Subject: Robot to carry water bottles to the door

We build service machines and sell them through dealers to property managers and water suppliers. On large housing estates, full cooler bottles still go from the gate to the flat by hand. We want a wheeled delivery robot that takes up a bottle standing on the floor, carries it to the door and sets it down, with nobody helping at either end. We plan 400 a year.

The bottle is the usual 18.9 L one: 260 to 275 mm across, mostly 270, 490 mm tall and about 20 kg full. Rate the robot for 25 kg. Carry the bottle at least 80 mm clear of the floor, and take no more than 20 s to pick it up once the robot is in place.

It must fit doors and lifts: at most 650 mm wide, 860 long and 900 high, bottle included, and able to turn round in a lift car 1,100 mm wide. Expect 15 mm sills, 1 in 12 ramps and short runs outdoors in rain. We want 1.5 m/s, four hours between charges, and no markers in the floor. Our dealers' chargers are 48 V.

It works among residents. It needs an emergency stop to ISO 13850, and a stopped robot must keep hold of its bottle. One person must be able to push it away, even with a flat battery. Somebody will put a 10 kg bag on top.

Keep it under 75 kg empty. Dealers must be able to change the battery with hand tools and without taking the cover off.

This is a mid-priced machine: cost matters, but a dropped bottle costs us more. We have machining, sheet metal, welding and painting in house, and regular suppliers for castings, mouldings, forming, extrusions, printed parts, rubber, springs and electronics.

**Design reasoning**

**What the bottle and the ramp ask for**

The bottle weighs 25 kg × 9.81 = 245 N. I estimate the empty robot at 57 kg, so laden it weighs 82 × 9.81 = 804 N. A 1 in 12 ramp takes 804 / 12 = 67 N, and rolling at 2% another 16 N, so the drive must push 83 N, also in the wet. Pick-up is the delicate moment: the bottle stands flat on the floor, with no gap under it.

**Where the bottle rides**

An arm that holds the bottle ahead of the body adds 270 mm of length. Within 860 mm that leaves 590 mm for everything else. A fork needs a gap under the bottle, and there is none. So the robot backs round the bottle. The chassis has a U of 145 mm radius, open to the rear, and the bottle's axis rides 243 mm behind the middle. It stays inside the shell's length, and its weight falls almost over the rear wheels at 240 mm.

The price is accuracy. The U is 290 mm wide, so a 275 mm bottle has 7.5 mm a side. The prongs have 15 mm corner radii as a lead-in.

**Turning beside a bay**

Two driven wheels in the middle turn the robot on the spot. Within 650 mm, the bay leaves 180 mm a side for the corner wheels. A 125 mm castor with 40 mm trail sweeps a circle of 205 mm, and it kicks sideways on reversing, just when the robot docks. I use bought omni wheels, 208 mm in diameter and 62 mm wide, which need no swivel room. The shell's corners sweep a 930 mm circle.

**Keeping the drive wheels loaded**

The four corner wheels are fixed to the frame and the drive wheels are sprung, with 30 mm of travel each way. Each has two springs of 1.07 N/mm, compressed by 46 mm: 49 N each. With about 50 N of wheel and leg a side, the drive wheels bear 2 × (98 + 50) = 296 N, half the empty weight.

With that preload a laden robot would have 0.3 × 296 = 89 N of wet grip against the 83 N needed. Fixed springs strong enough for the laden robot (404 N on the drive wheels) would leave the empty one's four corner wheels 559 − 404 = 155 N, and some 27 N on a 30 mm bump. So a stepper with a self-locking Tr10x2 screw lowers the springs' upper seat by 25 mm when a bottle is aboard. That gives 2 × (152 + 50) = 404 N on the drive wheels and 121 N of wet grip.

If the corner wheels hang free, each drive wheel carries 400 N, and perhaps 240 N sideways. Two 16 mm ground rods guide each wheel in plain bushes. The wheel is then fully up, with the floor 243 mm below the middle of the lower guide and the tyre 7 mm outboard of the rods: (240 × 243 + 400 × 7) / 2 rods / 402 mm³ = 76 MPa, easy for hardened shaft. The bulkhead is screwed to the walls level with both guides, so it takes this side force.

**Drive and brakes**

The ramp needs 83 / 2 × 0.1 m = 4.2 N m a wheel. A direct-drive hub motor gives 7 N m rated and 18 N m peak at up to 250 rpm, or 2.6 m/s on a 200 mm tyre. It keeps gearbox and motor out of the space beside the bay. A spring-applied 10 N m brake sits inside each hub: 2 × 10 / 0.1 = 200 N, three times the ramp's pull; wet tyres hold 121 N, still 1.8 times.

**Grip and lift**

Two arms with curved rubber pads close on the bottle from 324 to 234 mm. That leaves 13 mm a side on the slimmest one. Each has a self-locking 550 N actuator. Dry, at a friction of 0.7, they hold 2 × 550 × 0.7 = 770 N, three times the bottle. Wet, at 0.3, they hold 330 N, or 1.3 times.

The weakest section of the arm is the 14 × 44 mm rebate of its root block: 550 × 122 mm / 1,437 mm³ = 47 MPa in 6061-T6. The jaws close gently first, and get full force only if they meet a bottle. Two padded rests keep it upright.

The jaws ride on a beam on two upright 15 mm profile rails. A Tr16x4 screw with a 10:1 gear motor gives 850 N against some 300 N of bottle and jaws, at 20 mm/s. This screw barely locks itself, so the motor has a brake. One plate locates rails, screw and motor in grooves cut in one set-up. Screw and motor stand ahead of the bulkhead, out of the bay's drip.

**Frame and skin at 400 a year**

This volume pays for few tools. The frame is laser-cut and folded: a 3 mm steel pan, because the U leaves two long prongs that need stiffness, and 2.28 mm aluminium 5052 for walls, bulkhead, deck and roof ties. Clinch nuts give threads in thin sheet. Blocks that hold rods, bearings and arms are milled from 6061 bar, with paired bores made in one set-up.

The shell is one 3 mm ABS vacuum forming with 1° of draft, on a collapsing tool. The small camera bezels are moulded. The lidar plinth, its shade and the depth-camera housings are printed, since their shapes would each need a mould.

**Seeing, stopping and being pushed**

A roof lidar, two depth cameras, three cameras and eight ultrasonic sensors replace floor markers. The stop button and the contact edges, one across the front and one behind each prong, open a two-channel relay. It stops wheels, lift and jaws at once, and a second later drops the main contactor and puts on the wheel brakes. The jaw screws lock themselves, so the jaws stay shut. A standby supply with its own cells releases the wheel brakes while a button on the rear post is pressed.

**Power and cables**

The pack is 48 V, 15 Ah and 50 A; all peaks together take 43 A. At an assumed average of 120 W, 720 Wh lasts six hours. Motor leads leave through the hollow axles. They have a free length for the wheels' travel, and the jaw cables hang in a loop; cables pass through the bulkhead in grommets.

**Building and servicing it**

The pan gets its floor electronics, then the walls with their finished suspension towers and rear contact edges, then the wheels. The lift is built on the bulkhead and lowered in as one. Battery, hatch, deck, front panel and roof ties follow, and the shell comes last, on four screws from below and two plugs. The battery leaves through the front hatch once its leads and two strap screws are undone.

**Check against the brief**

- Size: met, 584 wide, 786 long and 797 mm high over hub caps, contact edges and lidar shade.
- Turning in 1,100 mm: met, 930 mm.
- Bottle range and 25 kg: met on paper for a dry bottle. A secure hold on a wet one is missed, as wet grip is only 1.3 times the load. Two ledges on the prongs must swing under the lifted bottle and carry it if it slips; their drive is to be worked out, and they may take 40 mm of the clearance. Docking with 7.5 mm a side and the flex of the bottle's wall are to be tested.
- Clearance: met, 120 mm against 80 when gripped with the lift fully down.
- Pick-up time: met, 3.2 s for the jaws on the slimmest bottle and 6 s for the lift, 9.2 of 20 s.
- Speed and 48 V: speed met, as 1.5 m/s takes 143 of the motors' 250 rpm. The pack is 48 V; its charging voltage and plug are to be agreed with the dealers.
- Ramp: met, with 121 N of wet grip against 83 N.
- Sills: the travel covers 15 mm. The rear wheels carry up to 320 N laden and need 0.6 of that, 192 N, to climb. Dry, the grip is about 240 N: to be tested. Wet, it is 121 N: missed from a standstill. The drive wheels climb by their own grip, and need a friction of √(100² − 85²) / 85 = 0.62 against 0.6 dry: missed too. So the robot backs off and takes the sill at 0.5 m/s: 82 × 0.5² / 2 = 10 J, against (404 + 4 × 1.07 × 15 / 2) × 0.015 = 6.5 J to lift the drive wheels against their springs, the hardest pair. The jolt can shift a wet bottle, so this is to be tested with the ledges under it.
- Four hours, rain, finding its way and pushing by hand: to be tested. The lift's rails stand in the open bay.
- Emergency stop: the circuit is laid out for ISO 13850, to be tested. Keeping hold of the bottle when stopped: met on paper for a dry bottle, by the jaws' self-locking screws and the lift's brake; how far the grip fades as pads and bottle creep is to be tested. With a contact edge at the front only, reversing would rely on the sensors, so each prong ends in an 80 mm edge on the same relay. These edges yield only a few millimetres, so the wheel driver limits all reversing to 0.05 m/s. The robot then rolls on 1.5 mm in an assumed 30 ms, and braking on a wet level floor takes another 82 × 0.05² / (2 × 121) = 0.85 mm. A leg still fits between the prongs, where only the sensors and the crawl guard it: a contact strip on the back rests is to be worked out and tested. It must stop only reversing, as a docking bottle presses it too, and be bridged while the jaws hold a bottle. The front edge is just as thin. At 1.5 m/s the robot rolls on 45 mm, and braking on a wet level floor takes another 82 × 1.5² / (2 × 121) = 0.76 m, so ahead, too, only the sensors keep it from hitting someone at speed, and they don't act on the relay. A safety-rated scanner that does must be added, and tested.
- 10 kg on top: one tie bears it at 98 × 425 / 4 / 395 mm³ = 26 MPa, of 160 in 5052-H32; the formed roof between the ties is to be tested. On the lidar's shade, which stands higher, the bag would press two screws into the printed lug with 98 × 60 / 8 = 735 N each: that lug must be of metal. A person leaning with 300 N on one corner would bend a bracket of 3 mm sheet, at 300 × 29 mm / 37 mm³ = 235 MPa. The shell's brackets are therefore of 4 mm sheet: 300 × 29 mm / 64 mm³ = 136 MPa. The shell's 3 mm wall takes the same moment where the bracket is glued on: 242 MPa over the bracket's width, and ABS bears some 40. A wide backing plate must spread it, to be worked out and tested.
- Mass: 57 kg estimated, and it may reach 65; under 75 either way, to be weighed.
- Battery change: met, through the hatch.
- Price: not costed.

**What is still missing**

The model that follows still has no ledges, scanner, contact strip, backing plates or metal lug, and this holds up its release. The run-up is programming, and must work before the first run over a sill.

The suspension has no damper, only the friction of its bushes. Whether the drive wheels stay on the floor at 1.5 m/s is to be tested; if not, the towers need dampers.

design.py (build123d, millimetres) builds the pieces and their assembly, and ends with product, the parts list, where each made piece names the folder of its shop programs. Its other words: bodies: what moves as one, the first standing still; joins: how the copies of a body hold; joints: a tree, each at 0 in the pose drawn; stops: copies that meet at the end of a range; couples: gears, screws, belts and cables; rolls: how it runs on the floor; springs: their two ends; cables: drawn only; order: each copy with the way it comes from, and how far; show: about six seconds of the product at work; along: threaded on before the wire is fixed; carries: the load of its use; yearly: how many are made in a year; spec: the ratings, loads, sizes and flows of such a product; drives: what moves each axis; tools: tool points with their payload. Part 1 of 4:

FILE: design.py
"""Six-wheeled delivery robot that backs round an 18.9 L water bottle, grips it, lifts it and carries it to the door.

z is up, the front looks toward -y, the robot's left is +x; the origin lies on the floor between the drive wheels.
"""

import math
from collections import defaultdict
from contextlib import contextmanager
from functools import cache

from build123d import *


# ---- Stock
SHEET, SHEET_R = 2.28, 2.5  # aluminium sheet and its inside bend radius
THICK, THICK_R = 3.04, 4  # the steel pan, and the aluminium back rests and caps
BRACKET, BRACKET_R = 4, 5  # the aluminium brackets that carry the shell, and a person leaning on it
PLATE, FLAT_BAR = 9.53, 9.525
PITCH = {3: 0.5, 4: 0.7, 5: 0.8, 6: 1, 8: 1.25}  # ISO metric coarse
CLEAR = {3: 3.4, 4: 4.5, 5: 5.5, 6: 6.6, 8: 9}
CLINCH = {3: (4.2, 6.3, 1.5), 4: (5.4, 7.9, 2), 5: (6.4, 8.7, 2), 6: (8.7, 11, 4)}  # self-clinching nuts: shank, body, height
LEAD_IN = 0.5
SEAT_FIT, JOURNAL_FIT, SLIDE_FIT = 0.02, 0.01, 0.02  # on the diameter: N7 seats with a shoulder, k5 journals, f7 under rings that stand still
# The hub motors' outer rings turn, and get warm in aluminium: tighter seats with retaining compound, and bearings of C3 clearance
HUB_FIT, HUB_BEARINGS = 0.025, (6002, 6805)
BEARINGS = {6001: (12, 28, 8), 6002: (15, 32, 9), 6202: (15, 35, 11), 6805: (25, 37, 7)}  # bore, outside, width
SEAT = {number: outside - (HUB_FIT if number in HUB_BEARINGS else SEAT_FIT) for number, (_, outside, _) in BEARINGS.items()}

# ---- Shell
SHELL_W, SHELL_L, SKIRT_Z, ROOF_Z = 566, 770, 215, 704
SHELL_WALL = 3
DRAFT = 1  # the walls lean in by this many degrees
BROW_R, CORNER_R = 45, 32
PANEL_W, PANEL_TOP, PANEL_RISE, PANEL_R = 142, 488, 9, 28
WINDOW_W, WINDOW_H, WINDOW_Z, WINDOW_R = 376, 153, 493.5, 45
HATCH_W, HATCH_LOW, HATCH_TOP, HATCH_R, HATCH_GAP = 414, 79, 347, 45, 3.2
BAY_W, BAY_SHOULDER, BAY_TOP, BAY_NECK = 310, 568, 672, 76
BEZEL_W, BEZEL_H, BEZEL_RISE, EYE_Z, EYE_W, EYE_H = 122, 52, 9, 580, 66, 42
BEZEL_WALL, BEZEL_CORE = 1.7, 6.6
SONAR_Z, SONAR_X, SONAR_Y, SONAR_D, SONAR_RIM = 325, 235, 297, 24, 30
SONAR_HOLE, SONAR_BARREL = 24.5, 16  # a nut clamps each on any wall up to 10
ROOF_HOLE = (68, 112, 22)  # width, length, middle
HANGER_X, HANGER_Y, HANGER_Z, HANGER_W, HANGER_H = 238, 352, 262, 24, 44
SHELF_BOLTS, SHELF_SLOT = [HANGER_Z - 17, HANGER_Z - 35], (6, 12)  # the slots let the shell grow with heat

# ---- Chassis pan and walls
PAN_L, PAN_Z, DECK_RAIL_Z, TROUGH_X, PAN_X = 752, 64, 128, 167, 216
BAY_R, BAY_Y, PRONG_R = 145, 220, 15
LEG_NOTCH_W, LEG_NOTCH_Z = 64, 110
WALL_X, WALL_TOP, WALL_FRONT, FOOT_X = 215, 690, -378, 176
POST_X, POST_Y, POST_DEPTH, POST_TOP = 154, 373, 43, 640
WALL_IN = WALL_X - SHEET
FLOOR_Z = PAN_Z + THICK
FOOT_BOLTS = [(192, y) for y in (-340, -75, 120)]
BULKHEAD_Y, BULKHEAD_LOW, BULKHEAD_TOP, BULKHEAD_SIDE, FLANGE = 58, 140, 640, 23, 26
BULKHEAD_FRONT = BULKHEAD_Y - SHEET
BULKHEAD_FEET = [(x, BULKHEAD_Y - 17) for x in (-125, -55, 55, 125)]
CABLE_PORTS = {"left jaw": (75, 250), "right jaw": (-75, 250), "lamp": (-190, 550), "release": (190, 550)}
GROMMET_HOLE = 16
DECK_Z, DECK_Y, DECK_L = 362, -180, 300
DECK_BOLTS = [(DECK_Y + y, DECK_Z - 16) for y in (-120, 120)]
TIE_Z, TIE_W, TIE_Y, REAR_TIE_Y = 697, 70, (-280, 0), 305
ROOF_PAD = (300, 20, 6)
TIE_BOLTS = [(y, TIE_Z - 17) for y in (-16, 16)]
FAN_AT, FAN_SIZE, FAN_HOLES = (-130, 500), 60, 50
SHELL_PLUG, TOWER_PORT, TOWER_SLOT = (-122, 240), (0, 552), (24, 90)

# ---- Corner wheels
CORNER_Y, OMNI_R, OMNI_X = 240, 104, 254
ROLLERS, ROLLER_ORBIT, ROLLER_MOUTH, ROLLER_TIP, ROLLER_PIN = 9, 73, -7, 56, 8
CAP_D, CAP_PCD, CAP_SEAT, CAP_SINK = 108, 92, 35, 6.72
OMNI_SPAN = 22  # between the two 6202 bearings
STUB_D, STUB_COLLAR = 18, 6
BLOCK_W, BLOCK_BELOW = 56, 18
BLOCK_BOLTS = [(x, y) for x in (184, 200) for y in (-19, 19)]

# ---- Hub motor, measured along its axle from the tyre's inner face
TYRE_D, TYRE_W, TYRE_X, RIM_D = 200, 60, 222, 156
SPOKES, SPOKE_T, NOSE_D, SPOKE_BOLT_R, LEDGE_END, LEDGE_T = 5, 10, 30, 30, 37, 4
DRUM_D, MOUTH_D, MAGNET_OD, MAGNET_ID, TYRE_STRETCH = 150, 133, 132, 121, 2.5
CAN_MOUTH, CAN_FLOOR, CAN_STEP, CAN_STEP_R, CAN_BEARING, CAN_BOSS_R = -3, 46.5, 37, 36, 32, 20
COVER_D, COVER_PLAY, COVER_T, COVER_PCD, COVER_BOLTS, SEAL = 151, 0.1, 3.5, 141.5, 8, (24, 32, 5)
STATOR_OD, STATOR_ID, STACK, STACK_AT, SLOTS, POLES = 120, 82, 20, 23, 27, 30
WEB_AT, WEB_T, STATOR_SEAT, STATOR_FLAT, TERMINAL_R = 22.5, 4, 20, 18.5, 18
AXLE_D, AXLE_FLAT, AXLE_COLLAR, AXLE_BORE, AXLE_END, AXLE_TIP, WAVE_GAP = 22, 20.5, 28, 12, -27, 55.5, 1.2
BRAKE_OD, BRAKE_ID, BRAKE_AT, BRAKE_PCD, BRAKE_HUB, BRAKE_FLATS, HUB_END = 94, 48, 1.5, 57, 47, 43, 8
CABLE_SLOT = (8.3, 21.3, 11, 3.5)  # from, to, width, corner
# Three phase leads of 1.5 mm2, and nine cores for Hall sensors, encoder and brake: diameter, x and y in the axle's bore, z in its slot
PHASE_LEADS, SIGNAL_LEAD = [(2.5, x, -2.2, 12.6) for x in (-3, 0, 3)], (5, 0, 2.6, 18)
AXLE_Z = TYRE_D / 2
CAN_END, COVER_FACE = TYRE_W - SPOKE_T, CAN_MOUTH + COVER_T

# ---- Suspension, behind the raised flank panels
TRAVEL, SEAT_UP, SEAT_DOWN = 30, 15, 25
LEG_X, LEG_T, LEG_W, CLAMP_W, CLAMP_T, CLAMP_BOLT = TYRE_X + AXLE_END, 19, 48, 19.05, 12.7, 17
HEAD_Z, HEAD_T, HEAD_STEP, HEAD_BOLT = 208, 22, 3, 12
ROD_X, ROD_Y, ROD_D, ROD_L, ROD_SOCKET = 245, 40, 16, 292, 12
GUIDE_T, GUIDE_W, GUIDE_OUT, GUIDE_BOLT, BUSH_D = 20, 110, 274, 44, 18
BUFFER_D, BUFFER_HOLE, BUFFER_T, COLLAR_T = 28, 19, 3, 13
# 1.07 N/mm: the drive wheels bear half the weight, empty with the seats at 0 and laden with them down, and the corner wheels keep the rest
SPRING_D, SPRING_WIRE, SPRING_COILS, SPRING_FREE, SPRING_FITTED = 26, 2, 11, 142, 96
LOWER_GUIDE_Z = HEAD_Z + HEAD_T + TRAVEL + BUFFER_T
COLLAR_Z = LOWER_GUIDE_Z + GUIDE_T + BUFFER_T + TRAVEL
SEAT_Z = COLLAR_Z + COLLAR_T + SPRING_FITTED
UPPER_GUIDE_Z = SEAT_Z + GUIDE_T + SEAT_UP
STEPPER_Z = UPPER_GUIDE_Z + GUIDE_T
# The bulkhead holds each wall level with both guides, and so takes the tyre's side force
BULKHEAD_BOLTS = [(BULKHEAD_Y + 15, z) for z in (170, LOWER_GUIDE_Z + GUIDE_T / 2, UPPER_GUIDE_Z + GUIDE_T / 2, 610)]
NEMA23, NEMA23_HOLES, NEMA23_PILOT = 56.4, 47.14, 38.1  # NEMA 23 face
SEAT_LEAD, SEAT_NUT_D, SEAT_NUT_PCD = 2, 16, 24  # Tr10x2

# ---- Lift and jaws, measured from the height of the arms
ARM_Z, ARM_H, ARM_IN, ARM_OUT, ARM_TIP = 318, 44, 153, 183, 316
ARM_LAP, ARM_HEEL, ARM_NECK, ROOT_END = 167, 121, 178, 158  # the arm's tang lies in a rebate of its root block
ARM_BOLTS, CROSS_BOLTS = [(x, z) for x in (160, 176) for z in (-11, 11)], [(146, z) for z in (-14, 14)]
BOTTLE_D, BOTTLE_Y, PAD_T, PAD_ANGLE, PAD_GAP = 270, 243, 5, 48, 27  # 18.9 L cooler bottle
LIFT, JAW_STROKE = 60, 45  # the pads close to 234, which leaves 13 a side on the slimmest bottle of 260
RAIL_L, RAIL_PITCH, RAIL_W, RAIL_H, RAIL_SEAT = 350, 40, 15, 10, 5.5  # MGN15 rail
RUNNER_L, RUNNER_W, RUNNER_H, RUNNER_HOLES = 58.8, 32, 16, 25  # MGN15H block
RAIL_HOLES = [RAIL_PITCH * k for k in range(-4, 5)]
LIFT_RAIL_X, LIFT_RAIL_Z, JAW_RAIL_Z, JAW_RUNNER_X = 150, 365, 32, (77, 137)
GROOVE, GROOVE_FIT, GROOVE_FLOAT = 1, 0.15, 0.4  # rails, runners and blocks lie in grooves, all against the same flank; the runners of each second rail float sideways
FRAME_T, FRAME_ENDS, FRAME_BARS, UPRIGHT_W, SPINE_X, SLOT_W = 7.94, (176, 544), (198, 465, 487), 40, 42, 36
FRAME_Y = BULKHEAD_FRONT - FRAME_T
FRAME_BOLT_X, FRAME_BOLT_Z, FRAME_EDGE = 195, [187, *range(417, 506, 22)], 8
FRAME_BOLTS = [(s * FRAME_BOLT_X, z) for s in (1, -1) for z in FRAME_BOLT_Z]
BEAM_H, JAW_IN = 104, 58
RAM_GAP = RUNNER_H - 2 * GROOVE  # from frame to beam, and from beam to jaw plate
BEAM_Y = BULKHEAD_FRONT + RAM_GAP
JAW_Y = BEAM_Y + PLATE + RAM_GAP
RAM_Z, RAM_FOOT, EAR_R = 72, -35, 12
RAM_EYE = ARM_OUT - EAR_R
REST_W, REST_Z, REST_BOLTS = 50, (56, 91, 114), [(x, 106) for x in (-15, 15)]  # back rests: tip, web and foot
REST_Y, REST_PAD_H = BOTTLE_Y - BOTTLE_D / 2 - PAD_T, 30
SCREW_Y, LIFT_LEAD, NUT_D, NUT_PCD, NUT_FLANGE = 22, 4, 28, 38, 12  # Tr16x4
NUT_BLOCK_T, NUT_BLOCK_W, NUT_BLOCK_BOLT, PILLOW_T, PILLOW_BOLT, MOUNT_T = 30, 30, 8, 16, 33, 12
TONGUE, RELIEF_R = 4, 4.2
LOWER_PILLOW_Z = ARM_Z - NUT_BLOCK_T / 2 - NUT_FLANGE - LIFT  # its top face
UPPER_PILLOW_Z = ARM_Z + NUT_BLOCK_T / 2 + LIFT  # its underside
MOUNT_Z, GEARBOX_PCD, GEARBOX_PILOT = 447, 35, 25
PILLOW_Z = [LOWER_PILLOW_Z - PILLOW_T / 2, UPPER_PILLOW_Z + PILLOW_T / 2, MOUNT_Z + MOUNT_T / 2]
# lift low, lift high, and the bottle sensor, which looks under the bottle once this is lifted
PROBES = [(100, ARM_Z - BEAM_H / 2 - LIFT + 4), (100, ARM_Z + BEAM_H / 2 + LIFT - 4), (0, 112)]

# ---- Front panel
RECESS_Y, RECESS_LOW, RECESS_TOP, RECESS_LIP, RECESS_FALL = -338, 424, 578, -374, 10
RECESS_SPACER, EYE_SPACER = 20, 40
RECESS_X = WALL_IN - RECESS_SPACER
RECESS_BOLTS = [(-364, z) for z in (462, 549)]
FRONT_LAMP, SPEAKER, FRONT_EYE, STOP_BUTTON, KEY_SWITCH, DEPTH_EYE = (-166, 505), (-105, 535), (0, 540), (86, 533), (126, 526), (-13, 457)
SPEAKER_BOLTS = [(x, z) for x in (-39, 39) for z in (-20, 20)]
EYE_BOLTS = [(x, -15) for x in (-41, 41)]
VENT_X, VENT_Z, VENT_W, VENT_H = 117, 467, 42, 12
BAFFLE_W, BAFFLE_LAP, BAFFLE_L, BAFFLE_LEAN = 60, 16, 24, 30
BAFFLE_Z = VENT_Z - VENT_H / 2 + 2  # its bend starts just over the vent's lower edge
# camera housings: flange (width, height), screws, tube (width, height), reach, tilt, camera (width, height, depth), the camera's shift in the tube
FRONT_HOOD = ((153, 38), [(x, z) for x in (-67, 67) for z in (-10.5, 10.5)], (122, 28), 29, 40, (90, 22, 20), 13)
REAR_HOOD = ((104, 34), [(x, z) for x in (-46, 46) for z in (-10, 10)], (80, 22), 20, 30, (62, 16, 12), 0)
HOOD_FLANGE, HOOD_NOSE = 3, 2
REAR_EYE_Z, REAR_LAMP = 647, (352, 550)

# ---- Hatch and bumper
HATCH_Y = -383
HATCH_BACK = HATCH_Y + SHEET
HINGE_AT, HINGE_Z, HINGE_H, HINGE_NECK, HATCH_SWING = (-220, -376), (162, 285), 44, 20, 100
HINGE_BOLTS = [(x, z) for x in (-191, -173) for z in (-15.5, 15.5)]
HINGE_WALL_BOLTS = [(-345, z) for z in (-13, 13)]
LOCK_AT, LOCK_D = (167, 161), 36
LOCK_BOLTS = [(x, z) for x in (-15.5, 15.5) for z in (-20, 20)]
KEEPER, KEEPER_H = 19.05, 36
KEEPER_BOLTS = [(HATCH_BACK + KEEPER / 2, LOCK_AT[1] + z) for z in (-10, 10)]
BUMPER_Y, BUMPER_Z, BUMPER_H, BUMPER_T, BUMPER_X, BUMPER_WING, BUMPER_SWEEP = -384, 72, 10, 8, 212, 55, 25
BUMPER_BOLTS = [(x, -364) for x in (-130, 0, 130)]
# On the rear posts; the leads line up with the bulkhead's upper grommets
REAR_EDGE_X, REAR_EDGE_Z, REAR_EDGE_L, REAR_EDGE_BOLTS, REAR_EDGE_LEAD = 203, 142, 80, (172, 203), 190
CARRIER_T, CARRIER_ROOT, CARRIER_TIP, CARRIER_R, BUMPER_LEAD_X = 9.53, 13, 5, 5, 40

# ---- Roof
PLINTH, PLINTH_H, PLINTH_SHOULDER, PLINTH_TOP, PLINTH_WALL = 80, 42, 21, 62, 2.4
PLINTH_Z = ROOF_Z - 0.5  # its seat is routed to a height over the roof's inside, however thick the roof comes out
TAIL_W, TAIL_Y, TAIL_H, TAIL_R = 28, 100, 33, 8
LIDAR_Z, LIDAR_W, LIDAR_H, DOME_D = TIE_Z + FLAT_BAR, 65, 60, 47
LIDAR_BASE = (63.5, 56)
LIDAR_BOLTS = [(x, y) for x in (-24, 24) for y in (-18, 18)]  # Mid-360 foot
GASKET, LIDAR_SHOULDER = (58, 48, 6), 32.5
BLADE_T, BLADE_W, BLADE_OUT, SHADE_D, SHADE_Z = THICK, 10, 65, 62, 794
SHADE_RIM, SHADE_T = 1.2, 3
BLADE_BOLTS = [(BLADE_OUT - BLADE_W / 2, PLINTH_Z + z) for z in (8, 16)] + [(r, SHADE_Z - BLADE_W / 2) for r in (-9, 9)]
LUG_T, LUG_PLAY = 3, 0.5

# ---- Battery and electronics
BATTERY, BATTERY_Y, STRAP_W, STRAP_BOLT = (250, 160, 130), -265, 40, 142
BATTERY_WAIST, STRAP_PLAY, BATTERY_PAD = 2, 0.5, (200, 30, 3)
BOARD, BOARD_T, BOARD_AT, BOARD_RISE = (140, 90), 1.6, (50, -265), 10
BOARD_HOLES = [(x * (BOARD[0] / 2 - 5), y * (BOARD[1] / 2 - 5)) for x in (-1, 1) for y in (-1, 1)]
BOARD_PLUGS = {**{name: (17.5 * (k - 3), 36) for k, name in enumerate(("supply", "safety", "left jaw", "right jaw", "wheel bus", "lift bus", "sonar"))},
               **{name: (15 * (k - 3.5), -36) for k, name in enumerate(("front lamp", "rear lamp", "fan", "computer", "battery", "lift low", "lift high", "bottle"))}}
# name: width, length, height, sockets
MODULES = {
    "Wheel driver": (97, 140, 31, 9), "Contactor": (42, 62, 52, 4), "Fuse holder": (24, 56, 28, 3), "Converter 24 V": (62, 90, 32, 5), "Standby supply": (70, 64, 30, 3),
    "Computer": (120, 110, 56, 10), "Safety relay": (23, 90, 60, 8), "Router": (50, 80, 24, 2), "Converter 12 V": (44, 64, 26, 3),
    "Stepper driver": (34, 100, 60, 4), "Lift driver": (50, 86, 26, 6), "Terminal block": (22, 76, 20, 5), "Sonar hub": (36, 100, 20, 3)}
MODULE_EAR, SOCKET_H = 7, 5
# name, x, y, turn
ON_FLOOR = [("Wheel driver", 0, -35, 90), ("Contactor", 120, -125, 0), ("Fuse holder", 55, -135, 0), ("Converter 24 V", -115, -120, 0), ("Standby supply", -25, -134, 0)]
ON_DECK = [("Computer", -125, -255, 0), ("Safety relay", 165, -255, 0), ("Stepper driver", 178, -105, 0), ("Stepper driver", -178, -105, 0),
           ("Router", -122, -105, 0), ("Converter 12 V", -62, -105, 0), ("Lift driver", 0, -105, 0), ("Terminal block", 60, -105, 0), ("Sonar hub", 115, -105, 0)]

X, Y, Z = Vector(1, 0, 0), Vector(0, 1, 0), Vector(0, 0, 1)
BASE = (Align.CENTER, Align.CENTER, Align.MIN)
CUT, KEEP = Mode.SUBTRACT, Mode.INTERSECT
SIDES = (1, -1)
LEAN = math.tan(math.radians(DRAFT))


# ======== Features

def facing(at, way, across=None):
    """A place whose z axis points along way."""
    return Plane(at, x_dir=across, z_dir=way).location


def polar(r, degrees):
    return r * math.cos(math.radians(degrees)), r * math.sin(math.radians(degrees))


def square(pitch):
    return [(a * pitch / 2, b * pitch / 2) for a in SIDES for b in SIDES]


def outline(*corners):
    """A closed sketch through corners (u, v) or (u, v, radius)."""
    turn = sum(a[0] * b[1] - a[1] * b[0] for a, b in zip(corners, corners[1:] + corners[:1]))
    with BuildSketch(mode=Mode.PRIVATE) as sketch:
        Polygon(*[c[:2] for c in corners][::1 if turn > 0 else -1], align=None)
        for u, v, r in (c for c in corners if len(c) > 2):
            fillet(sketch.vertices().sort_by_distance((u, v, 0))[0], r)
    return sketch.sketch


def mirrored(*half):
    """Corners of one half, followed by their mirror images in u."""
    return [*half, *[(-c[0], *c[1:]) for c in half[::-1]]]


def oblong(u0, u1, v0, v1, r=0):
    return outline(*[(*c, r) if r else c for c in ((u0, v0), (u1, v0), (u1, v1), (u0, v1))])


def pill(w, h, at=(0, 0)):
    with BuildSketch(mode=Mode.PRIVATE) as sketch:
        with Locations(at):
            SlotOverall(max(w, h), min(w, h), rotation=0 if w > h else 90)
    return sketch.sketch


def folded(points, t=SHEET, r=SHEET_R):
    """The section of bent sheet: the points run along one face, the metal lies to their left, and bends have the inside radius r."""
    p = [Vector(*q) for q in points]
    left = [Z.cross((b - a).normalized()) for a, b in zip(p, p[1:])]
    near, far = [], []
    for k, q in enumerate(p):
        a, b = left[max(k - 1, 0)], left[min(k, len(left) - 1)]
        across = q + (a + b) * (t / (1 + a.dot(b)))
        radii = ((), ()) if k in (0, len(left)) else ((r + t,), (r,)) if a.cross(b).Z > 0 else ((r,), (r + t,))
        near.append((q.X, q.Y, *radii[0]))
        far.append((across.X, across.Y, *radii[1]))
    return outline(*near, *far[::-1])


def prism(sketch, axis, start, end, mode=Mode.ADD):
    """Extrudes a sketch from start to end: drawn in (y, z) along X, in (x, z) along Y, in (x, y) along Z."""
    plane = Plane.YZ if axis == X else Plane.XZ if axis == Y else Plane.XY
    extrude(Pos(axis * start) * (plane * sketch), amount=end - start, dir=axis, mode=mode)


def turned(*corners, mode=Mode.ADD):
    """Revolves corners (r, z) about the z axis."""
    revolve(Plane.XZ * outline(*corners), Axis.Z, mode=mode)


def pegs(d, spots, way, length, mode=Mode.ADD):
    with Locations(*[facing(p, way) for p in spots]):
        Cylinder(d / 2, length, align=BASE, mode=mode)


def drill(d, spots, way, depth, lead_in=0):
    pegs(d, spots, way, depth, CUT)
    if lead_in:
        with Locations(*[facing(p, way) for p in spots]):
            Cone(d / 2 + lead_in, d / 2, lead_in, align=BASE, mode=CUT)


def tap(m, spots, way, depth, run_out=None):
    """Blind threads, with the core hole running on beyond them."""
    drill(m, spots, way, depth)
    drill(round(m - PITCH[m] + 0.01, 1), spots, way, depth + (run_out or 2 * PITCH[m]))


def tray(w, length, ends, front, back):
    """A sheet on z = 0 with four flanges folded down: two ends along y, and a front and a back along x."""
    corner = SHEET + SHEET_R + 1
    prism(folded([(w / 2, -ends), (w / 2, 0), (-w / 2, 0), (-w / 2, -ends)]), Y, corner - length / 2, length / 2 - corner)
    prism(folded([(length / 2, -back), (length / 2, 0), (-length / 2, 0), (-length / 2, -front)]), X, corner - w / 2, w / 2 - corner)


def flank(z):
    """x of the shell's flank at a height."""
    return SHELL_W / 2 - LEAN * (z - SKIRT_Z)


def prow(z):
    """y of the shell's rear face at a height; the front face lies at minus this."""
    return SHELL_L / 2 - LEAN * (z - SKIRT_Z)


def on_flank(y, z, side=1):
    """A place on the flank, z axis outward and y axis up."""
    return facing((side * flank(z), y, z), (side, 0, LEAN), (0, side, 0))


def on_end(x, z, end):
    return facing((x, end * prow(z), z), (0, end, LEAN), (-end, 0, 0))


SONARS = [place for s in SIDES for e in (-1, 1) for place in (on_end(s * SONAR_X, SONAR_Z, e), on_flank(e * SONAR_Y, SONAR_Z, s))]


def module_bolts(name, x, y, turn):
    return [(x + u, y + v) for u, v in (polar(s * (MODULES[name][1] / 2 + MODULE_EAR), turn + 90) for s in SIDES)]


# ======== Shell and what is bonded to it

@cache
def shell_form(inset, low):
    """The shell as a solid, inset from its outside and open at the height low."""
    top = ROOF_Z - inset
    with BuildPart(mode=Mode.PRIVATE) as form:
        prism(outline(*mirrored((prow(low) - inset, low), (prow(top) - inset, top, BROW_R - inset))), X, -SHELL_W, SHELL_W)
        prism(outline(*mirrored((flank(low) - inset, low), (flank(top) - inset, top))), Y, -SHELL_L, SHELL_L, KEEP)
        fillet([e for e in form.edges() if e.center().Z > low + 1 and abs(e.center().X) > SHELL_W / 4], CORNER_R - inset)
        for side in SIDES:
            with Locations(on_flank(0, PANEL_TOP, side)):
                add(flank_panel(inset))
        prism(oblong(-SHELL_W, SHELL_W, -SHELL_L, SHELL_L), Z, 0, low, CUT)
    return form.part


def flank_panel(inset):
    """The raised panel over the suspension, with 45 degree ramps; it starts a little under the flank."""
    sunk = 1
    grow = sunk - inset * (math.sqrt(2) - 1)
    with BuildPart(mode=Mode.PRIVATE) as panel:
        with BuildSketch(Plane.XY.offset(-inset - sunk)):
            add(oblong(-PANEL_W / 2 - grow, PANEL_W / 2 + grow, -PANEL_TOP, grow, PANEL_R + grow))
        extrude(amount=PANEL_RISE + sunk, taper=45)
        fillet(panel.faces().sort_by(Axis.Z)[-1].edges(), PANEL_RISE + SHELL_WALL - inset)
    return panel.part


def window_outline():
    return oblong(-WINDOW_W / 2, WINDOW_W / 2, WINDOW_Z - WINDOW_H / 2, WINDOW_Z + WINDOW_H / 2, WINDOW_R)


def hatch_outline(gap=0):
    return outline(*mirrored((HATCH_W / 2 + gap, HATCH_LOW), (HATCH_W / 2 + gap, HATCH_TOP + gap, HATCH_R + gap)))


def bay_outline():
    return outline(*mirrored((BAY_W / 2, HATCH_LOW), (BAY_W / 2, BAY_SHOULDER, 8), (BAY_NECK / 2, BAY_TOP, 50)))


def eye_outline(at=0):
    return oblong(-EYE_W / 2, EYE_W / 2, at - EYE_H / 2, at + EYE_H / 2, 6)


def roof_outline():
    w, length, middle = ROOF_HOLE
    return outline(*mirrored((w / 2, middle - length / 2, 4), (w / 2, w / 2, 4), (9, w / 2, 4), (9, middle + length / 2, 4)))


def plinth_seat():
    half, r = PLINTH / 2 + 1, 3.5
    with BuildSketch(mode=Mode.PRIVATE) as seat:
        add(oblong(-half, half, -half, half, r))
        add(oblong(-TAIL_W / 2 - 1, TAIL_W / 2 + 1, 0, TAIL_Y + 1, r))
        add(oblong(0, BLADE_OUT + 1.5, -6, 6, r), rotation=45)
    return seat.sketch


def make_shell():
    with BuildPart() as shell:
        add(shell_form(0, SKIRT_Z))
        add(shell_form(SHELL_WALL, SKIRT_Z - 20), mode=CUT)
        prism(window_outline(), Y, -SHELL_L, -SHELL_L / 4, CUT)
        prism(hatch_outline(HATCH_GAP), Y, -SHELL_L, -SHELL_L / 4, CUT)
        prism(bay_outline(), Y, SHELL_L / 4, SHELL_L, CUT)
        prism(eye_outline(EYE_Z), X, -SHELL_W, SHELL_W, CUT)
        prism(roof_outline(), Z, TIE_Z, ROOF_Z + 1, CUT)
        prism(plinth_seat(), Z, PLINTH_Z, ROOF_Z + 1, CUT)
        with Locations(*SONARS):
            Cylinder(SONAR_HOLE / 2, 4 * SHELL_WALL, mode=CUT)
    return shell.part


def make_bezel():
    with BuildPart() as bezel:
        with BuildSketch():
            RectangleRounded(BEZEL_W, BEZEL_H, 12)
        extrude(amount=BEZEL_RISE, taper=DRAFT)
        fillet(bezel.faces().sort_by(Axis.Z)[-1].edges(), 4.5)
        extrude(eye_outline(), amount=BEZEL_RISE, taper=-DRAFT, mode=CUT)
        with BuildSketch():  # cored from the bonded face
            RectangleRounded(BEZEL_W - 2 * BEZEL_WALL, BEZEL_H - 2 * BEZEL_WALL, 12 - BEZEL_WALL)
            add(offset(eye_outline(), BEZEL_WALL, mode=Mode.PRIVATE), mode=CUT)
        extrude(amount=BEZEL_CORE, taper=DRAFT, mode=CUT)
        fillet(bezel.faces().filter_by(Plane.XY).sort_by(Axis.Z)[-2].edges(), 0.5)
    return bezel.part


def plinth_form(inset):
    half, top = PLINTH / 2 - inset, PLINTH_TOP / 2 - inset / 2
    side = outline(*mirrored((half, 0), (half, PLINTH_SHOULDER), (top, PLINTH_H - inset)))
    with BuildPart(mode=Mode.PRIVATE) as tail:  # over the lidar's plug and cable
        prism(outline((0, 0), (TAIL_Y - inset, 0), (TAIL_Y - inset, TAIL_H - inset, 24 - inset), (0, TAIL_H - inset)), X, inset - TAIL_W / 2, TAIL_W / 2 - inset)
        fillet([e for e in tail.edges() if abs(e.center().X) > 1 and e.center().Y > 1 and e.center().Z > 1], TAIL_R - inset)
    with BuildPart(mode=Mode.PRIVATE) as form:
        prism(side, X, -PLINTH, PLINTH)
        prism(side, Y, -PLINTH, PLINTH, KEEP)
        if not inset:
            fillet([e for e in form.edges() if e.center().Z > 1], 1.5)
        add(tail.part)
        if not inset:
            fillet([e for e in form.edges(Select.NEW) if e.center().Z > 1], 4)
    return form.part


BLADE_PLANE = Plane((0, 0, 0), x_dir=(1, 1, 0), z_dir=(1, -1, 0))  # the shade's arm stands over the rear left corner


def make_plinth():
    with BuildPart() as plinth:
        add(plinth_form(0))
        with Locations(BLADE_PLANE):  # forked lug for the shade's arm
            with Locations((BLADE_OUT - 8, PLINTH_SHOULDER / 2, -LUG_PLAY / 2)):
                Box(16, PLINTH_SHOULDER, BLADE_T + LUG_PLAY + 2 * LUG_T)
            with Locations((BLADE_OUT - LUG_PLAY, PLINTH_SHOULDER, -LUG_PLAY / 2)):
                Box(2 * BLADE_W, 2 * (PLINTH_SHOULDER - 2), BLADE_T + LUG_PLAY, mode=CUT)
            with Locations(*[(r, z - PLINTH_Z, 0) for r, z in BLADE_BOLTS[:2]]):
                Cylinder(CLEAR[3] / 2, 4 * LUG_T, mode=CUT)
        add(plinth_form(PLINTH_WALL), mode=CUT)
        drill(DOME_D + 5, [(0, 0, 0)], Z, PLINTH_H)
    return plinth.part


def make_lidar_gasket():  # foam, squeezed by a third under the plinth
    outside, inside, thickness = GASKET
    with BuildPart() as gasket:
        Box(outside, outside, thickness, align=BASE)
        drill(inside, [(0, 0, 0)], Z, thickness)
    return gasket.part


def make_shade_arm():
    low, inner, under = PLINTH_Z + 2, BLADE_OUT - BLADE_W, SHADE_Z - BLADE_W
    with BuildPart() as arm:
        prism(outline((inner, low), (BLADE_OUT, low), (BLADE_OUT, SHADE_Z, 14), (-15, SHADE_Z), (-15, under), (inner, under, 4)), Z, -BLADE_T / 2, BLADE_T / 2)
        drill(3, [(r, z, -BLADE_T) for r, z in BLADE_BOLTS], Z, 2 * BLADE_T)
    return arm.part


def make_shade():
    with BuildPart() as shade:
        with BuildSketch(Plane.XZ):  # domed, thin at its rim
            with BuildLine():
                Polyline((0, SHADE_T), (0, 0), (SHADE_D / 2, 0), (SHADE_D / 2, SHADE_RIM))
                TangentArc((0, SHADE_T), (SHADE_D / 2, SHADE_RIM), tangent=(1, 0))
            make_face()
        revolve(axis=Axis.Z)
        prism(oblong(-15, 15, -BLADE_W, 0), Y, -BLADE_T / 2 - LUG_T, -BLADE_T / 2)
        drill(CLEAR[3], [(r, 0, z - SHADE_Z) for r, z in BLADE_BOLTS[2:]], -Y, 2 * LUG_T)
    return shade.part


def make_shell_hanger():  # bonded inside the shell's ends
    with BuildPart() as hanger:
        reach = lambda z: prow(HANGER_Z + z) - SHELL_WALL - HANGER_Y
        prism(folded([(-10, 0), (reach(0), 0), (reach(HANGER_H), HANGER_H)], BRACKET, BRACKET_R), X, -HANGER_W / 2, HANGER_W / 2)
        drill(CLINCH[5][0], [(0, 0, 0)], Z, BRACKET)
    return hanger.part


def make_shell_shelf():
    with BuildPart() as shelf:
        prism(folded([(HANGER_X - WALL_X + 10, 0), (0, 0), (0, -HANGER_H)], BRACKET, BRACKET_R), Y, -HANGER_W / 2, HANGER_W / 2)
        prism(pill(*SHELF_SLOT, (HANGER_X - WALL_X, 0)), Z, -BRACKET, 0, CUT)
        drill(CLEAR[5], [(0, 0, z - HANGER_Z) for z in SHELF_BOLTS], X, BRACKET)
    return shelf.part


# ======== Frame

PAN_NUTS = {4: [(x, y, PAN_Z) for unit in ON_FLOOR for x, y in module_bolts(*unit)],
            5: [(x, y, PAN_Z) for x, y in BULKHEAD_FEET + [(s * STRAP_BOLT, BATTERY_Y) for s in SIDES]],
            6: [(s * x, y, DECK_RAIL_Z - THICK) for s in SIDES for x, y in FOOT_BOLTS]}


def make_pan():
    under = DECK_RAIL_Z - THICK
    with BuildPart() as pan:
        prism(folded(mirrored((-PAN_X, under), (-TROUGH_X - THICK, under), (-TROUGH_X - THICK, PAN_Z)), THICK, THICK_R), Y, -PAN_L / 2, PAN_L / 2)
        prism(pill(2 * BAY_R, PAN_L, (0, BAY_Y - BAY_R + PAN_L / 2)), Z, 0, DECK_RAIL_Z, CUT)
        fillet([e for e in pan.edges().filter_by(Axis.Z) if e.center().Y > PAN_L / 2 - 1 and abs(e.center().X) < BAY_R + 1], PRONG_R)
        prism(oblong(-LEG_NOTCH_W / 2, LEG_NOTCH_W / 2, LEG_NOTCH_Z, SKIRT_Z, 6), X, -PAN_X, PAN_X, CUT)
        drill(CLEAR[8], [(-PAN_X, e * CORNER_Y, OMNI_R) for e in SIDES], X, 2 * PAN_X)
        drill(CLEAR[6], [(s * x, e * CORNER_Y + y, under) for s in SIDES for e in SIDES for x, y in BLOCK_BOLTS], Z, THICK)
        for s in SIDES:  # the bumper's carrier passes through these notches
            prism(oblong(s * (TROUGH_X - 8), s * PAN_X, 0, FLOOR_Z + CARRIER_T + 2), Y, -PAN_L / 2, BUMPER_Y + CARRIER_ROOT + 1, CUT)
        drill(CLEAR[5], [(x, y, PAN_Z) for x, y in BUMPER_BOLTS], Z, THICK)
        for m, spots in PAN_NUTS.items():
            drill(CLINCH[m][0], spots, Z, THICK)
    return pan.part


def side_wall(side):
    """The wall of the bay with its foot flange and its folded rear post, built as the left one."""
    foot_end, bend = POST_Y - POST_DEPTH - 8, DECK_RAIL_Z + SHEET + SHEET_R
    through = lambda d, spots: drill(d, [(WALL_IN, y, z) for y, z in spots], X, SHEET)
    with BuildPart(mode=Mode.PRIVATE) as wall:
        prism(folded([(WALL_X, WALL_FRONT), (WALL_X, POST_Y), (POST_X, POST_Y), (POST_X, POST_Y - POST_DEPTH)]), Z, DECK_RAIL_Z + 0.5, WALL_TOP)
        prism(outline((WALL_FRONT, bend), (foot_end, bend), (foot_end, bend + 4), (foot_end + 4, bend + 4), (foot_end + 4, DECK_RAIL_Z), (POST_Y, DECK_RAIL_Z),
                      (POST_Y, POST_TOP), (POST_Y - 9, POST_TOP), (POST_Y - 9, WALL_TOP, 40), (WALL_FRONT + 8, WALL_TOP, 40), (WALL_FRONT, 250)), X, 0, WALL_X, KEEP)
        prism(oblong(0, WALL_IN, 0, POST_Y), Z, POST_TOP, WALL_TOP, CUT)
        prism(folded([(FOOT_X, DECK_RAIL_Z), (WALL_X, DECK_RAIL_Z), (WALL_X, bend + 2)]), Y, WALL_FRONT, foot_end)
        prism(oblong(-LEG_NOTCH_W / 2, LEG_NOTCH_W / 2, 0, LOWER_GUIDE_Z, 6), X, 0, WALL_X, CUT)
        for window in (oblong(96, 134, 240, 400, 6), oblong(-320, -70, 560, 655, 20), pill(*TOWER_SLOT, TOWER_PORT)):
            prism(window, X, WALL_IN, WALL_X, CUT)
        through(FAN_SIZE - 3, [FAN_AT])
        through(12.2, [SHELL_PLUG])
        through(CLEAR[6], [(s * GUIDE_BOLT, z + GUIDE_T / 2) for s in SIDES for z in (LOWER_GUIDE_Z, UPPER_GUIDE_Z)])
        through(CLEAR[5], BULKHEAD_BOLTS + DECK_BOLTS + [(at + y, z) for at in (*TIE_Y, REAR_TIE_Y) for y, z in TIE_BOLTS])
        through(CLINCH[5][0], [(e * HANGER_Y, z) for e in SIDES for z in SHELF_BOLTS])
        through(CLEAR[4], RECESS_BOLTS + [(y, EYE_Z + z) for y, z in EYE_BOLTS])
        if side > 0:
            through(CLEAR[4], KEEPER_BOLTS + [(FAN_AT[0] + y, FAN_AT[1] + z) for y, z in square(FAN_HOLES)])
        else:
            through(CLEAR[4], [(y, at + z) for at in HINGE_Z for y, z in HINGE_WALL_BOLTS])
            for at in HINGE_Z:
                prism(oblong(WALL_FRONT - 5, HINGE_AT[1] + 19, at - HINGE_NECK / 2 - 1, at + HINGE_NECK / 2 + 1, 2), X, WALL_IN, WALL_X, CUT)
        drill(12.2, [(POST_X, *REAR_LAMP)], X, SHEET)  # for the lamp on the right, and the brake release on the left
        # the rear edge's screws and lead
        drill(CLEAR[5], [(x, POST_Y, REAR_EDGE_Z) for x in (*REAR_EDGE_BOLTS, REAR_EDGE_LEAD)], -Y, SHEET)
        drill(CLEAR[6], [(x, y, DECK_RAIL_Z) for x, y in FOOT_BOLTS + [(x, e * CORNER_Y + y) for e in SIDES for x, y in BLOCK_BOLTS]], Z, SHEET)
    return wall.part


def make_left_wall():
    with BuildPart() as wall:
        add(side_wall(1))
    return wall.part


def make_right_wall():
    with BuildPart() as wall:
        add(mirror(side_wall(-1), Plane.YZ, mode=Mode.PRIVATE))
    return wall.part


PILLOW_BOLTS = [(s * PILLOW_BOLT, z) for z in PILLOW_Z for s in SIDES]


def make_bulkhead():
    through = lambda d, spots: drill(d, [(x, BULKHEAD_FRONT, z) for x, z in spots], Y, SHEET)
    with BuildPart() as bulkhead:
        prism(folded(mirrored((-WALL_IN, BULKHEAD_Y + BULKHEAD_SIDE), (-WALL_IN, BULKHEAD_FRONT))), Z, BULKHEAD_LOW, BULKHEAD_TOP)
        prism(folded([(BULKHEAD_Y - FLANGE, FLOOR_Z), (BULKHEAD_Y, FLOOR_Z), (BULKHEAD_Y, BULKHEAD_LOW)]), X, 6 - TROUGH_X, TROUGH_X - 6)
        prism(oblong(-SLOT_W / 2, SLOT_W / 2, LOWER_PILLOW_Z + 6, UPPER_PILLOW_Z + 4, 3), Y, BULKHEAD_FRONT, BULKHEAD_Y, CUT)
        for x in (-LIFT_RAIL_X, LIFT_RAIL_X):  # the lift's rails stand through these
            prism(oblong(x - SLOT_W / 2, x + SLOT_W / 2, LIFT_RAIL_Z - RAIL_L / 2 - 2, LIFT_RAIL_Z + RAIL_L / 2 + 2, 3), Y, BULKHEAD_FRONT, BULKHEAD_Y, CUT)
        through(CLEAR[4], FRAME_BOLTS)
        through(CLEAR[5], PILLOW_BOLTS)
        through(8.2, PROBES)
        through(GROMMET_HOLE, CABLE_PORTS.values())
        drill(CLINCH[5][0], [(-WALL_IN, y, z) for y, z in BULKHEAD_BOLTS], X, 2 * WALL_IN)
        drill(CLEAR[5], [(x, y, FLOOR_Z) for x, y in BULKHEAD_FEET], Z, SHEET)
    return bulkhead.part


def make_deck():
    with BuildPart() as deck:
        tray(2 * WALL_IN, DECK_L, FLANGE, 14, 14)
        drill(CLINCH[5][0], [(-WALL_IN, y - DECK_Y, z - DECK_Z) for y, z in DECK_BOLTS], X, 2 * WALL_IN)
        drill(CLINCH[4][0], [(x, y - DECK_Y, 0) for unit in ON_DECK for x, y in module_bolts(*unit)], -Z, SHEET)
        drill(4.2, [(BOARD_AT[0] + x, BOARD_AT[1] + y - DECK_Y, 0) for x, y in BOARD_HOLES], -Z, SHEET)
        prism(oblong(BOARD_AT[0] - 50, BOARD_AT[0] + 50, BOARD_AT[1] - DECK_Y - 30, BOARD_AT[1] - DECK_Y + 30, 10), Z, -SHEET, 0, CUT)
    return deck.part


def make_roof_tie():
    with BuildPart() as tie:
        tray(2 * WALL_IN, TIE_W, FLANGE, 18, 18)
        drill(CLINCH[5][0], [(-WALL_IN, y, z - TIE_Z) for y, z in TIE_BOLTS], X, 2 * WALL_IN)
        drill(CLEAR[3], [(x, y, 0) for x, y in LIDAR_BOLTS], -Z, SHEET)
    return tie.part


def make_rear_tie():
    with BuildPart() as tie:
        tray(2 * WALL_IN, TIE_W, FLANGE, 18, 69)
        drill(CLINCH[5][0], [(-WALL_IN, y, z - TIE_Z) for y, z in TIE_BOLTS], X, 2 * WALL_IN)
        for s in SIDES:  # the deep flange is cut back to the camera's width, clear of the bottle's neck
            prism(outline((s * 56, -TIE_W), (s * 56, -18, 10), (s * WALL_X, -18), (s * WALL_X, -TIE_W)), Y, TIE_W / 2 - SHEET, TIE_W / 2, CUT)
        drill(CLINCH[3][0], [(x, TIE_W / 2, REAR_EYE_Z - TIE_Z + z) for x, z in REAR_HOOD[1]], -Y, SHEET)
        prism(pill(66, 20, (0, REAR_EYE_Z - TIE_Z + 1)), Y, TIE_W / 2 - SHEET, TIE_W / 2, CUT)
    return tie.part


def make_roof_pad():  # foam, squeezed by a third
    with BuildPart() as pad:
        Box(*ROOF_PAD, align=BASE)
    return pad.part


def make_lidar_base():
    with BuildPart() as base:
        Box(*LIDAR_BASE, FLAT_BAR, align=BASE)
        drill(CLEAR[3], [(x, y, 0) for x, y in LIDAR_BOLTS], Z, LIDAR_Z - TIE_Z)
    return base.part


def make_front_panel():
    back, corner = RECESS_Y + SHEET, SHEET + SHEET_R + 1
    lip = RECESS_LOW - SHEET - (back - RECESS_LIP + 3) * math.tan(math.radians(RECESS_FALL))
    through = lambda d, spots: drill(d, [(x, RECESS_Y, z) for x, z in spots], Y, SHEET)
    with BuildPart() as panel:
        prism(folded([(RECESS_LIP - 3, lip), (back, RECESS_LOW - SHEET), (back, RECESS_TOP), (RECESS_LIP, RECESS_TOP)]), X, corner - RECESS_X, RECESS_X - corner)
        prism(folded(mirrored((RECESS_X, RECESS_LIP), (RECESS_X, back))), Z, RECESS_LOW + corner - SHEET, RECESS_TOP - corner)
        for s in SIDES:  # the cheeks reach down past the sloping sill
            prism(outline((RECESS_LIP, lip), (back - corner, RECESS_LOW - 4), (back - corner, RECESS_LOW + corner), (RECESS_LIP, RECESS_LOW + corner)), X, *sorted((s * (RECESS_X - SHEET), s * RECESS_X)))
        drill(CLEAR[4], [(-RECESS_X, y, z) for y, z in RECESS_BOLTS], X, 2 * RECESS_X)
        through(12.2, [FRONT_LAMP])
        through(22.3, [STOP_BUTTON])  # IEC 60947-5-1 hole
        through(19.2, [KEY_SWITCH])
        through(14, [SPEAKER, FRONT_EYE])
        through(CLINCH[3][0], [(at[0] + x, at[1] + z) for at, bolts in ((SPEAKER, SPEAKER_BOLTS), (DEPTH_EYE, FRONT_HOOD[1])) for x, z in bolts])
        through(CLINCH[4][0], [(FRONT_EYE[0] + x, FRONT_EYE[1] + z) for x, z in EYE_BOLTS])
        for opening in (pill(96, 28, (DEPTH_EYE[0] + FRONT_HOOD[6], DEPTH_EYE[1] + 1)), *[pill(VENT_W, VENT_H, (s * VENT_X, VENT_Z)) for s in SIDES]):
            prism(opening, Y, RECESS_Y, back, CUT)
    return panel.part


def make_vent_baffle():  # bonded behind each vent: air passes over it, and rain runs down it and out again
    with BuildPart() as baffle:
        prism(folded([polar(BAFFLE_L, 90 - BAFFLE_LEAN), (0, 0), (0, -BAFFLE_LAP)]), X, -BAFFLE_W / 2, BAFFLE_W / 2)
    return baffle.part


def hood_nose(hood):
    """The place of the window in a housing's nose, z axis along the line of sight; the flange lies on z = 0 with y up."""
    return Pos(0, 0, HOOD_FLANGE) * Rot(hood[4], 0, 0) * Pos(hood[6], 0, hood[3])

def camera_housing(hood):
    (w, h), bolts, tube, reach, _, (eye_w, eye_h, _), shift = hood
    nose = hood_nose(hood)
    with BuildPart(mode=Mode.PRIVATE) as housing:
        extrude(nose * pill(*tube, (-shift, 0)), amount=-2 * reach)
        fillet(housing.faces().sort_by_distance(nose.position)[0].edges(), 1.5)
        split(bisect_by=Plane.XY.offset(HOOD_FLANGE / 2))
        prism(oblong(-w / 2, w / 2, -h / 2, h / 2 + 2, 3), Z, 0, HOOD_FLANGE)
        extrude(nose * Pos(0, 0, -HOOD_NOSE) * pill(eye_w + 0.6, eye_h + 0.6), amount=-3 * reach, mode=CUT)
        extrude(nose * pill(eye_w - 5, eye_h - 5), amount=-HOOD_NOSE, mode=CUT)
        drill(CLEAR[3], [(x, y, 0) for x, y in bolts], Z, HOOD_FLANGE)
    return housing.part


def make_front_housing():
    with BuildPart() as housing:
        add(camera_housing(FRONT_HOOD))
    return housing.part


def make_rear_housing():
    with BuildPart() as housing:
        add(camera_housing(REAR_HOOD))
    return housing.part


def make_hatch():
    with BuildPart() as hatch:
        prism(hatch_outline(), Y, 0, SHEET)
        drill(CLEAR[3], [(x, 0, at + z) for at in HINGE_Z for x, z in HINGE_BOLTS] + [(LOCK_AT[0] + x, 0, LOCK_AT[1] + z) for x, z in LOCK_BOLTS], Y, SHEET)
        drill(LOCK_D + 0.6, [(LOCK_AT[0], 0, LOCK_AT[1])], Y, SHEET)
    return hatch.part


def make_keeper():  # the hatch shuts on its front, and the lock's cam turns in behind it
    with BuildPart() as keeper:
        Box(KEEPER, KEEPER, KEEPER_H)
        tap(4, [(KEEPER / 2, 0, z - LOCK_AT[1]) for _, z in KEEPER_BOLTS], -X, 10)
    return keeper.part


def bumper_line(ahead=0):
    """The front face of the bumper's carrier in plan, or a line ahead of it."""
    x, y = BUMPER_X + ahead * math.tan(math.radians(BUMPER_SWEEP / 2)), BUMPER_Y - ahead
    dx, dy = polar(BUMPER_WING, BUMPER_SWEEP)
    return mirrored((-x - dx, y + dy), (-x, y))


def make_bumper_carrier():  # a plate behind the rubber edge, whose wings taper to their tips
    (tip, corner), (inner_tip, inner_corner) = bumper_line()[:1:-1], bumper_line(-CARRIER_TIP)[:1:-1]
    back = BUMPER_Y + CARRIER_ROOT
    with BuildPart() as carrier:
        prism(outline(*mirrored((*corner, CARRIER_R), tip, inner_tip, (inner_corner[0], inner_corner[1] + 2, 20), (TROUGH_X, back))), Z, 0, CARRIER_T)
        for x, y in BUMPER_BOLTS:
            prism(outline((x - 16, back), (x + 16, back), (x + 9, y + 9, 6), (x - 9, y + 9, 6)), Z, 0, CARRIER_T)
        drill(5, [(x, y, 0) for x, y in BUMPER_BOLTS], Z, CARRIER_T)
        drill(CLEAR[4], [(BUMPER_LEAD_X, BUMPER_Y, BUMPER_Z - FLOOR_Z)], Y, CARRIER_ROOT)
    return carrier.part


def make_edge_carrier():  # holds a rear edge out past the shell; its z = 0 lies on the post
    with BuildPart() as carrier:
        Box(REAR_EDGE_L + 4, CLAMP_W, CLAMP_T, align=BASE)
        tap(5, [(REAR_EDGE_X - x, 0, 0) for x in REAR_EDGE_BOLTS], Z, 9)
        drill(CLEAR[4], [(REAR_EDGE_X - REAR_EDGE_LEAD, 0, 0)], Z, CLAMP_T)
    return carrier.part


def make_battery_strap():
    x, top = BATTERY[0] / 2 - BATTERY_WAIST + STRAP_PLAY, BATTERY[2]
    with BuildPart() as strap:
        prism(folded(mirrored((-STRAP_BOLT - 10, 0), (-x, 0), (-x, top))), Y, -STRAP_W / 2, STRAP_W / 2)
        drill(CLEAR[5], [(s * STRAP_BOLT, 0, 0) for s in SIDES], Z, SHEET)
    return strap.part


def make_battery_pad():  # foam, squeezed by a third
    with BuildPart() as pad:
        Box(*BATTERY_PAD, align=BASE)
    return pad.part


def make_control_board():
    with BuildPart() as board:
        Box(*BOARD, BOARD_T, align=BASE)
        drill(3.2, [(x, y, 0) for x, y in BOARD_HOLES], Z, BOARD_T)
    return board.part


# ======== Corner wheels; z runs outward along the axle

WEB_X = TROUGH_X + THICK


def make_axle_block():
    """Its z = 0 lies on the pan's web, and y is up."""
    top, length = DECK_RAIL_Z - THICK - OMNI_R, PAN_X - WEB_X
    with BuildPart() as block:
        prism(outline(*mirrored((14, -BLOCK_BELOW, 5), (BLOCK_W / 2, 0, 5), (BLOCK_W / 2, top))), Z, 0, length)
        prism(oblong(-BLOCK_W, BLOCK_W, top - THICK_R, top), Z, 0, THICK_R, CUT)  # room for the pan's bend
        drill(STUB_D, [(0, 0, length)], -Z, length, LEAD_IN)
        tap(6, [(y, top, x - WEB_X) for x, y in BLOCK_BOLTS], -Y, 13)
    return block.part


def stub_profile():
    """z = 0 is the face of the collar that bears on the block."""
    seat = OMNI_X - OMNI_SPAN / 2 - 11 - PAN_X
    tip, tail, shank, journal = seat + OMNI_SPAN + 21.5, WEB_X + 1 - PAN_X, STUB_D / 2 - 0.015, (BEARINGS[6202][0] - SLIDE_FIT) / 2
    return [(shank - LEAD_IN, tail), (shank, tail + LEAD_IN), (shank, 0), (12, 0), (12, STUB_COLLAR), (10, STUB_COLLAR), (10, seat), (journal, seat), (journal, tip - LEAD_IN), (journal - LEAD_IN, tip)]


def make_stub_axle():
    profile = stub_profile()
    with BuildPart() as axle:
        turned((0, profile[0][1]), *profile, (0, profile[-1][1]))
        tap(8, [(0, 0, profile[0][1])], Z, 18)
        tap(8, [(0, 0, profile[-1][1])], -Z, 18)
    return axle.part


SPACER_OD, SPACER_ID = 20, 15.5


def make_bearing_spacer():
    with BuildPart() as spacer:
        Cylinder(SPACER_OD / 2, OMNI_SPAN, align=BASE)
        drill(SPACER_ID, [(0, 0, 0)], Z, OMNI_SPAN)
    return spacer.part


CAP_BOLTS = [polar(CAP_PCD / 2, 120 * k) for k in range(3)]


def make_hub_cap():
    with BuildPart() as cap:
        Cylinder(CAP_D / 2, THICK, align=BASE)
        with Locations(*[(x, y, THICK) for x, y in CAP_BOLTS]):
            CounterSinkHole(CLEAR[3] / 2, CAP_SINK / 2, counter_sink_angle=90)  # ISO 10642
    return cap.part


# ======== Hub motor; z runs outward along the axle

COVER_SPOTS = [polar(COVER_PCD / 2, 360 / COVER_BOLTS * k) for k in range(COVER_BOLTS)]
SPOKE_SPOTS = [polar(SPOKE_BOLT_R, 360 / SPOKES * (k + 0.5)) for k in range(SPOKES)]
CAN_SHOULDER = CAN_BEARING + BEARINGS[6002][2]
CAN_OUTSIDE = [(RIM_D / 2, CAN_MOUTH), (RIM_D / 2, 8), (DRUM_D / 2, 8), (DRUM_D / 2, CAN_END - 1), (DRUM_D / 2 - 1, CAN_END),
               (NOSE_D / 2 - 0.03, CAN_END), (NOSE_D / 2 - 0.03, TYRE_W - 2), (NOSE_D / 2 - 1, TYRE_W - 1)]
CAN_MOUTH_BORE = [(COVER_D / 2 + LEAD_IN, CAN_MOUTH), (COVER_D / 2, CAN_MOUTH + LEAD_IN), (COVER_D / 2, COVER_FACE), (MOUTH_D / 2, COVER_FACE), (MOUTH_D / 2, STACK_AT - 1), (MAGNET_OD / 2, STACK_AT)]
CAN_POCKET = [(MAGNET_OD / 2, STACK_AT + STACK), (MAGNET_OD / 2 - 3, STACK_AT + STACK), (MAGNET_OD / 2 - 3, CAN_FLOOR), (CAN_STEP_R, CAN_FLOOR), (CAN_STEP_R, CAN_STEP), (CAN_BOSS_R, CAN_STEP), (CAN_BOSS_R, CAN_BEARING)]
CAN_SEAT = [(SEAT[6002] / 2 + LEAD_IN, CAN_BEARING), (SEAT[6002] / 2, CAN_BEARING + LEAD_IN), (SEAT[6002] / 2, CAN_SHOULDER), (13, CAN_SHOULDER), (13, CAN_SHOULDER + 1), (9, CAN_SHOULDER + 1), (9, AXLE_TIP + 1)]


def make_motor_can():
    with BuildPart() as can:
        turned(*CAN_OUTSIDE, (0, CAN_OUTSIDE[-1][1]), (0, CAN_SEAT[-1][1]), *(CAN_MOUTH_BORE + CAN_POCKET + CAN_SEAT)[::-1])
        tap(3, [(x, y, COVER_FACE) for x, y in COVER_SPOTS], Z, 8)
        tap(4, [(x, y, CAN_END) for x, y in SPOKE_SPOTS], -Z, 9.2, 1.1)  # blind, so that the motor stays sealed
    return can.part


SEAL_AT = -SEAL[2] - 1
COVER_OUTSIDE = [(20, SEAL_AT), (20, CAN_MOUTH), ((COVER_D - COVER_PLAY) / 2, CAN_MOUTH), ((COVER_D - COVER_PLAY) / 2, COVER_FACE - LEAD_IN), (COVER_D / 2 - LEAD_IN, COVER_FACE),
                 (BRAKE_HUB / 2, COVER_FACE), (BRAKE_HUB / 2, HUB_END - 2.5), (BRAKE_FLATS / 2 - LEAD_IN, HUB_END)]
COVER_INSIDE = [(SEAT[6805] / 2 + LEAD_IN, HUB_END), (SEAT[6805] / 2, HUB_END - LEAD_IN), (SEAT[6805] / 2, 0), (SEAL[1] / 2, 0), (SEAL[1] / 2, SEAL_AT + LEAD_IN), (SEAL[1] / 2 + LEAD_IN, SEAL_AT)]


def make_motor_cover():
    with BuildPart() as cover:
        turned(*COVER_OUTSIDE, *COVER_INSIDE)
        with BuildSketch(Plane.XY.offset(BRAKE_AT)):  # the hexagon that drives the brake disc, and finds it with its coned end
            Circle(BRAKE_HUB)
            RegularPolygon(BRAKE_FLATS / 2, 6, major_radius=False, mode=CUT)
        extrude(amount=HUB_END, mode=CUT)
        with Locations(*[facing((x, y, CAN_MOUTH), -Z) for x, y in COVER_SPOTS]):
            CounterSinkHole(CLEAR[3] / 2, CAP_SINK / 2, COVER_T, counter_sink_angle=90)  # ISO 10642
    return cover.part


def make_spoke_face():
    petal = outline((21, -10, 13), (44, -22, 28), (80, -12), (80, 12), (44, 22, 28), (21, 10, 13))
    with BuildSketch() as past_ledge:  # a black ledge deep in each window takes a screw from outside
        add(petal)
        add(oblong(0, LEDGE_END, -RIM_D, RIM_D), mode=CUT)
        fillet(past_ledge.vertices().group_by(Axis.X)[0], 2.6)
    with BuildPart() as face:
        Cylinder(RIM_D / 2, SPOKE_T, align=BASE)
        for z, window in ((LEDGE_T, petal), (0, past_ledge.sketch)):
            with BuildSketch(Plane.XY.offset(z)) as windows:
                with PolarLocations(0, SPOKES):
                    add(outline((42, 0, 2.6), (80, -39), (80, 39)))
                with PolarLocations(0, SPOKES, start_angle=180 / SPOKES):
                    add(window)
                Circle(RIM_D / 2 - 4, mode=KEEP)
                fillet([v for v in windows.vertices() if math.hypot(v.X, v.Y) > RIM_D / 2 - 4.1 and abs(v.Y) > 1], 2.6)
            extrude(amount=SPOKE_T - z, mode=CUT)
        with BuildSketch(Plane.XY.offset(SPOKE_T)):
            with PolarLocations(29, SPOKES):
                SlotOverall(17, 2.6)
        extrude(amount=-0.8, mode=CUT)
        drill(NOSE_D, [(0, 0, 0)], Z, SPOKE_T, LEAD_IN)
        drill(CLEAR[4], [(x, y, 0) for x, y in SPOKE_SPOTS], Z, LEDGE_T)
    return face.part


# Each diameter passes freely through what sits on the next one. The long journal finds its bearing before the magnets reach the stator.
COVER_JOURNAL, CAN_JOURNAL, CLAMP_END, AXLE_SHOULDER = (BEARINGS[6805][0] - SLIDE_FIT) / 2, (BEARINGS[6002][0] - SLIDE_FIT) / 2, AXLE_END + LEG_T + 0.2, CAN_BEARING - WAVE_GAP
AXLE_INBOARD = [(AXLE_D / 2 - LEAD_IN, AXLE_END), (AXLE_D / 2, AXLE_END + LEAD_IN), (AXLE_D / 2, CLAMP_END), (SEAL[0] / 2, SEAL_AT - 0.2), (SEAL[0] / 2, -0.8),
                (COVER_JOURNAL, -0.2), (COVER_JOURNAL, BEARINGS[6805][2]), (AXLE_COLLAR / 2, BEARINGS[6805][2]), (AXLE_COLLAR / 2, WEB_AT)]
AXLE_OUTBOARD = [(STATOR_SEAT / 2 + 0.02, WEB_AT), (STATOR_SEAT / 2 + 0.02, AXLE_SHOULDER - LEAD_IN), (STATOR_SEAT / 2 - LEAD_IN, AXLE_SHOULDER),
                 (CAN_JOURNAL, AXLE_SHOULDER), (CAN_JOURNAL, AXLE_TIP - 1), (CAN_JOURNAL - 1, AXLE_TIP)]
BORE_END = CABLE_SLOT[1]


def cable_slot(inset=0):
    start, end, width, corner = CABLE_SLOT
    return oblong(inset - width / 2, width / 2 - inset, start + inset, end - inset, corner - inset)
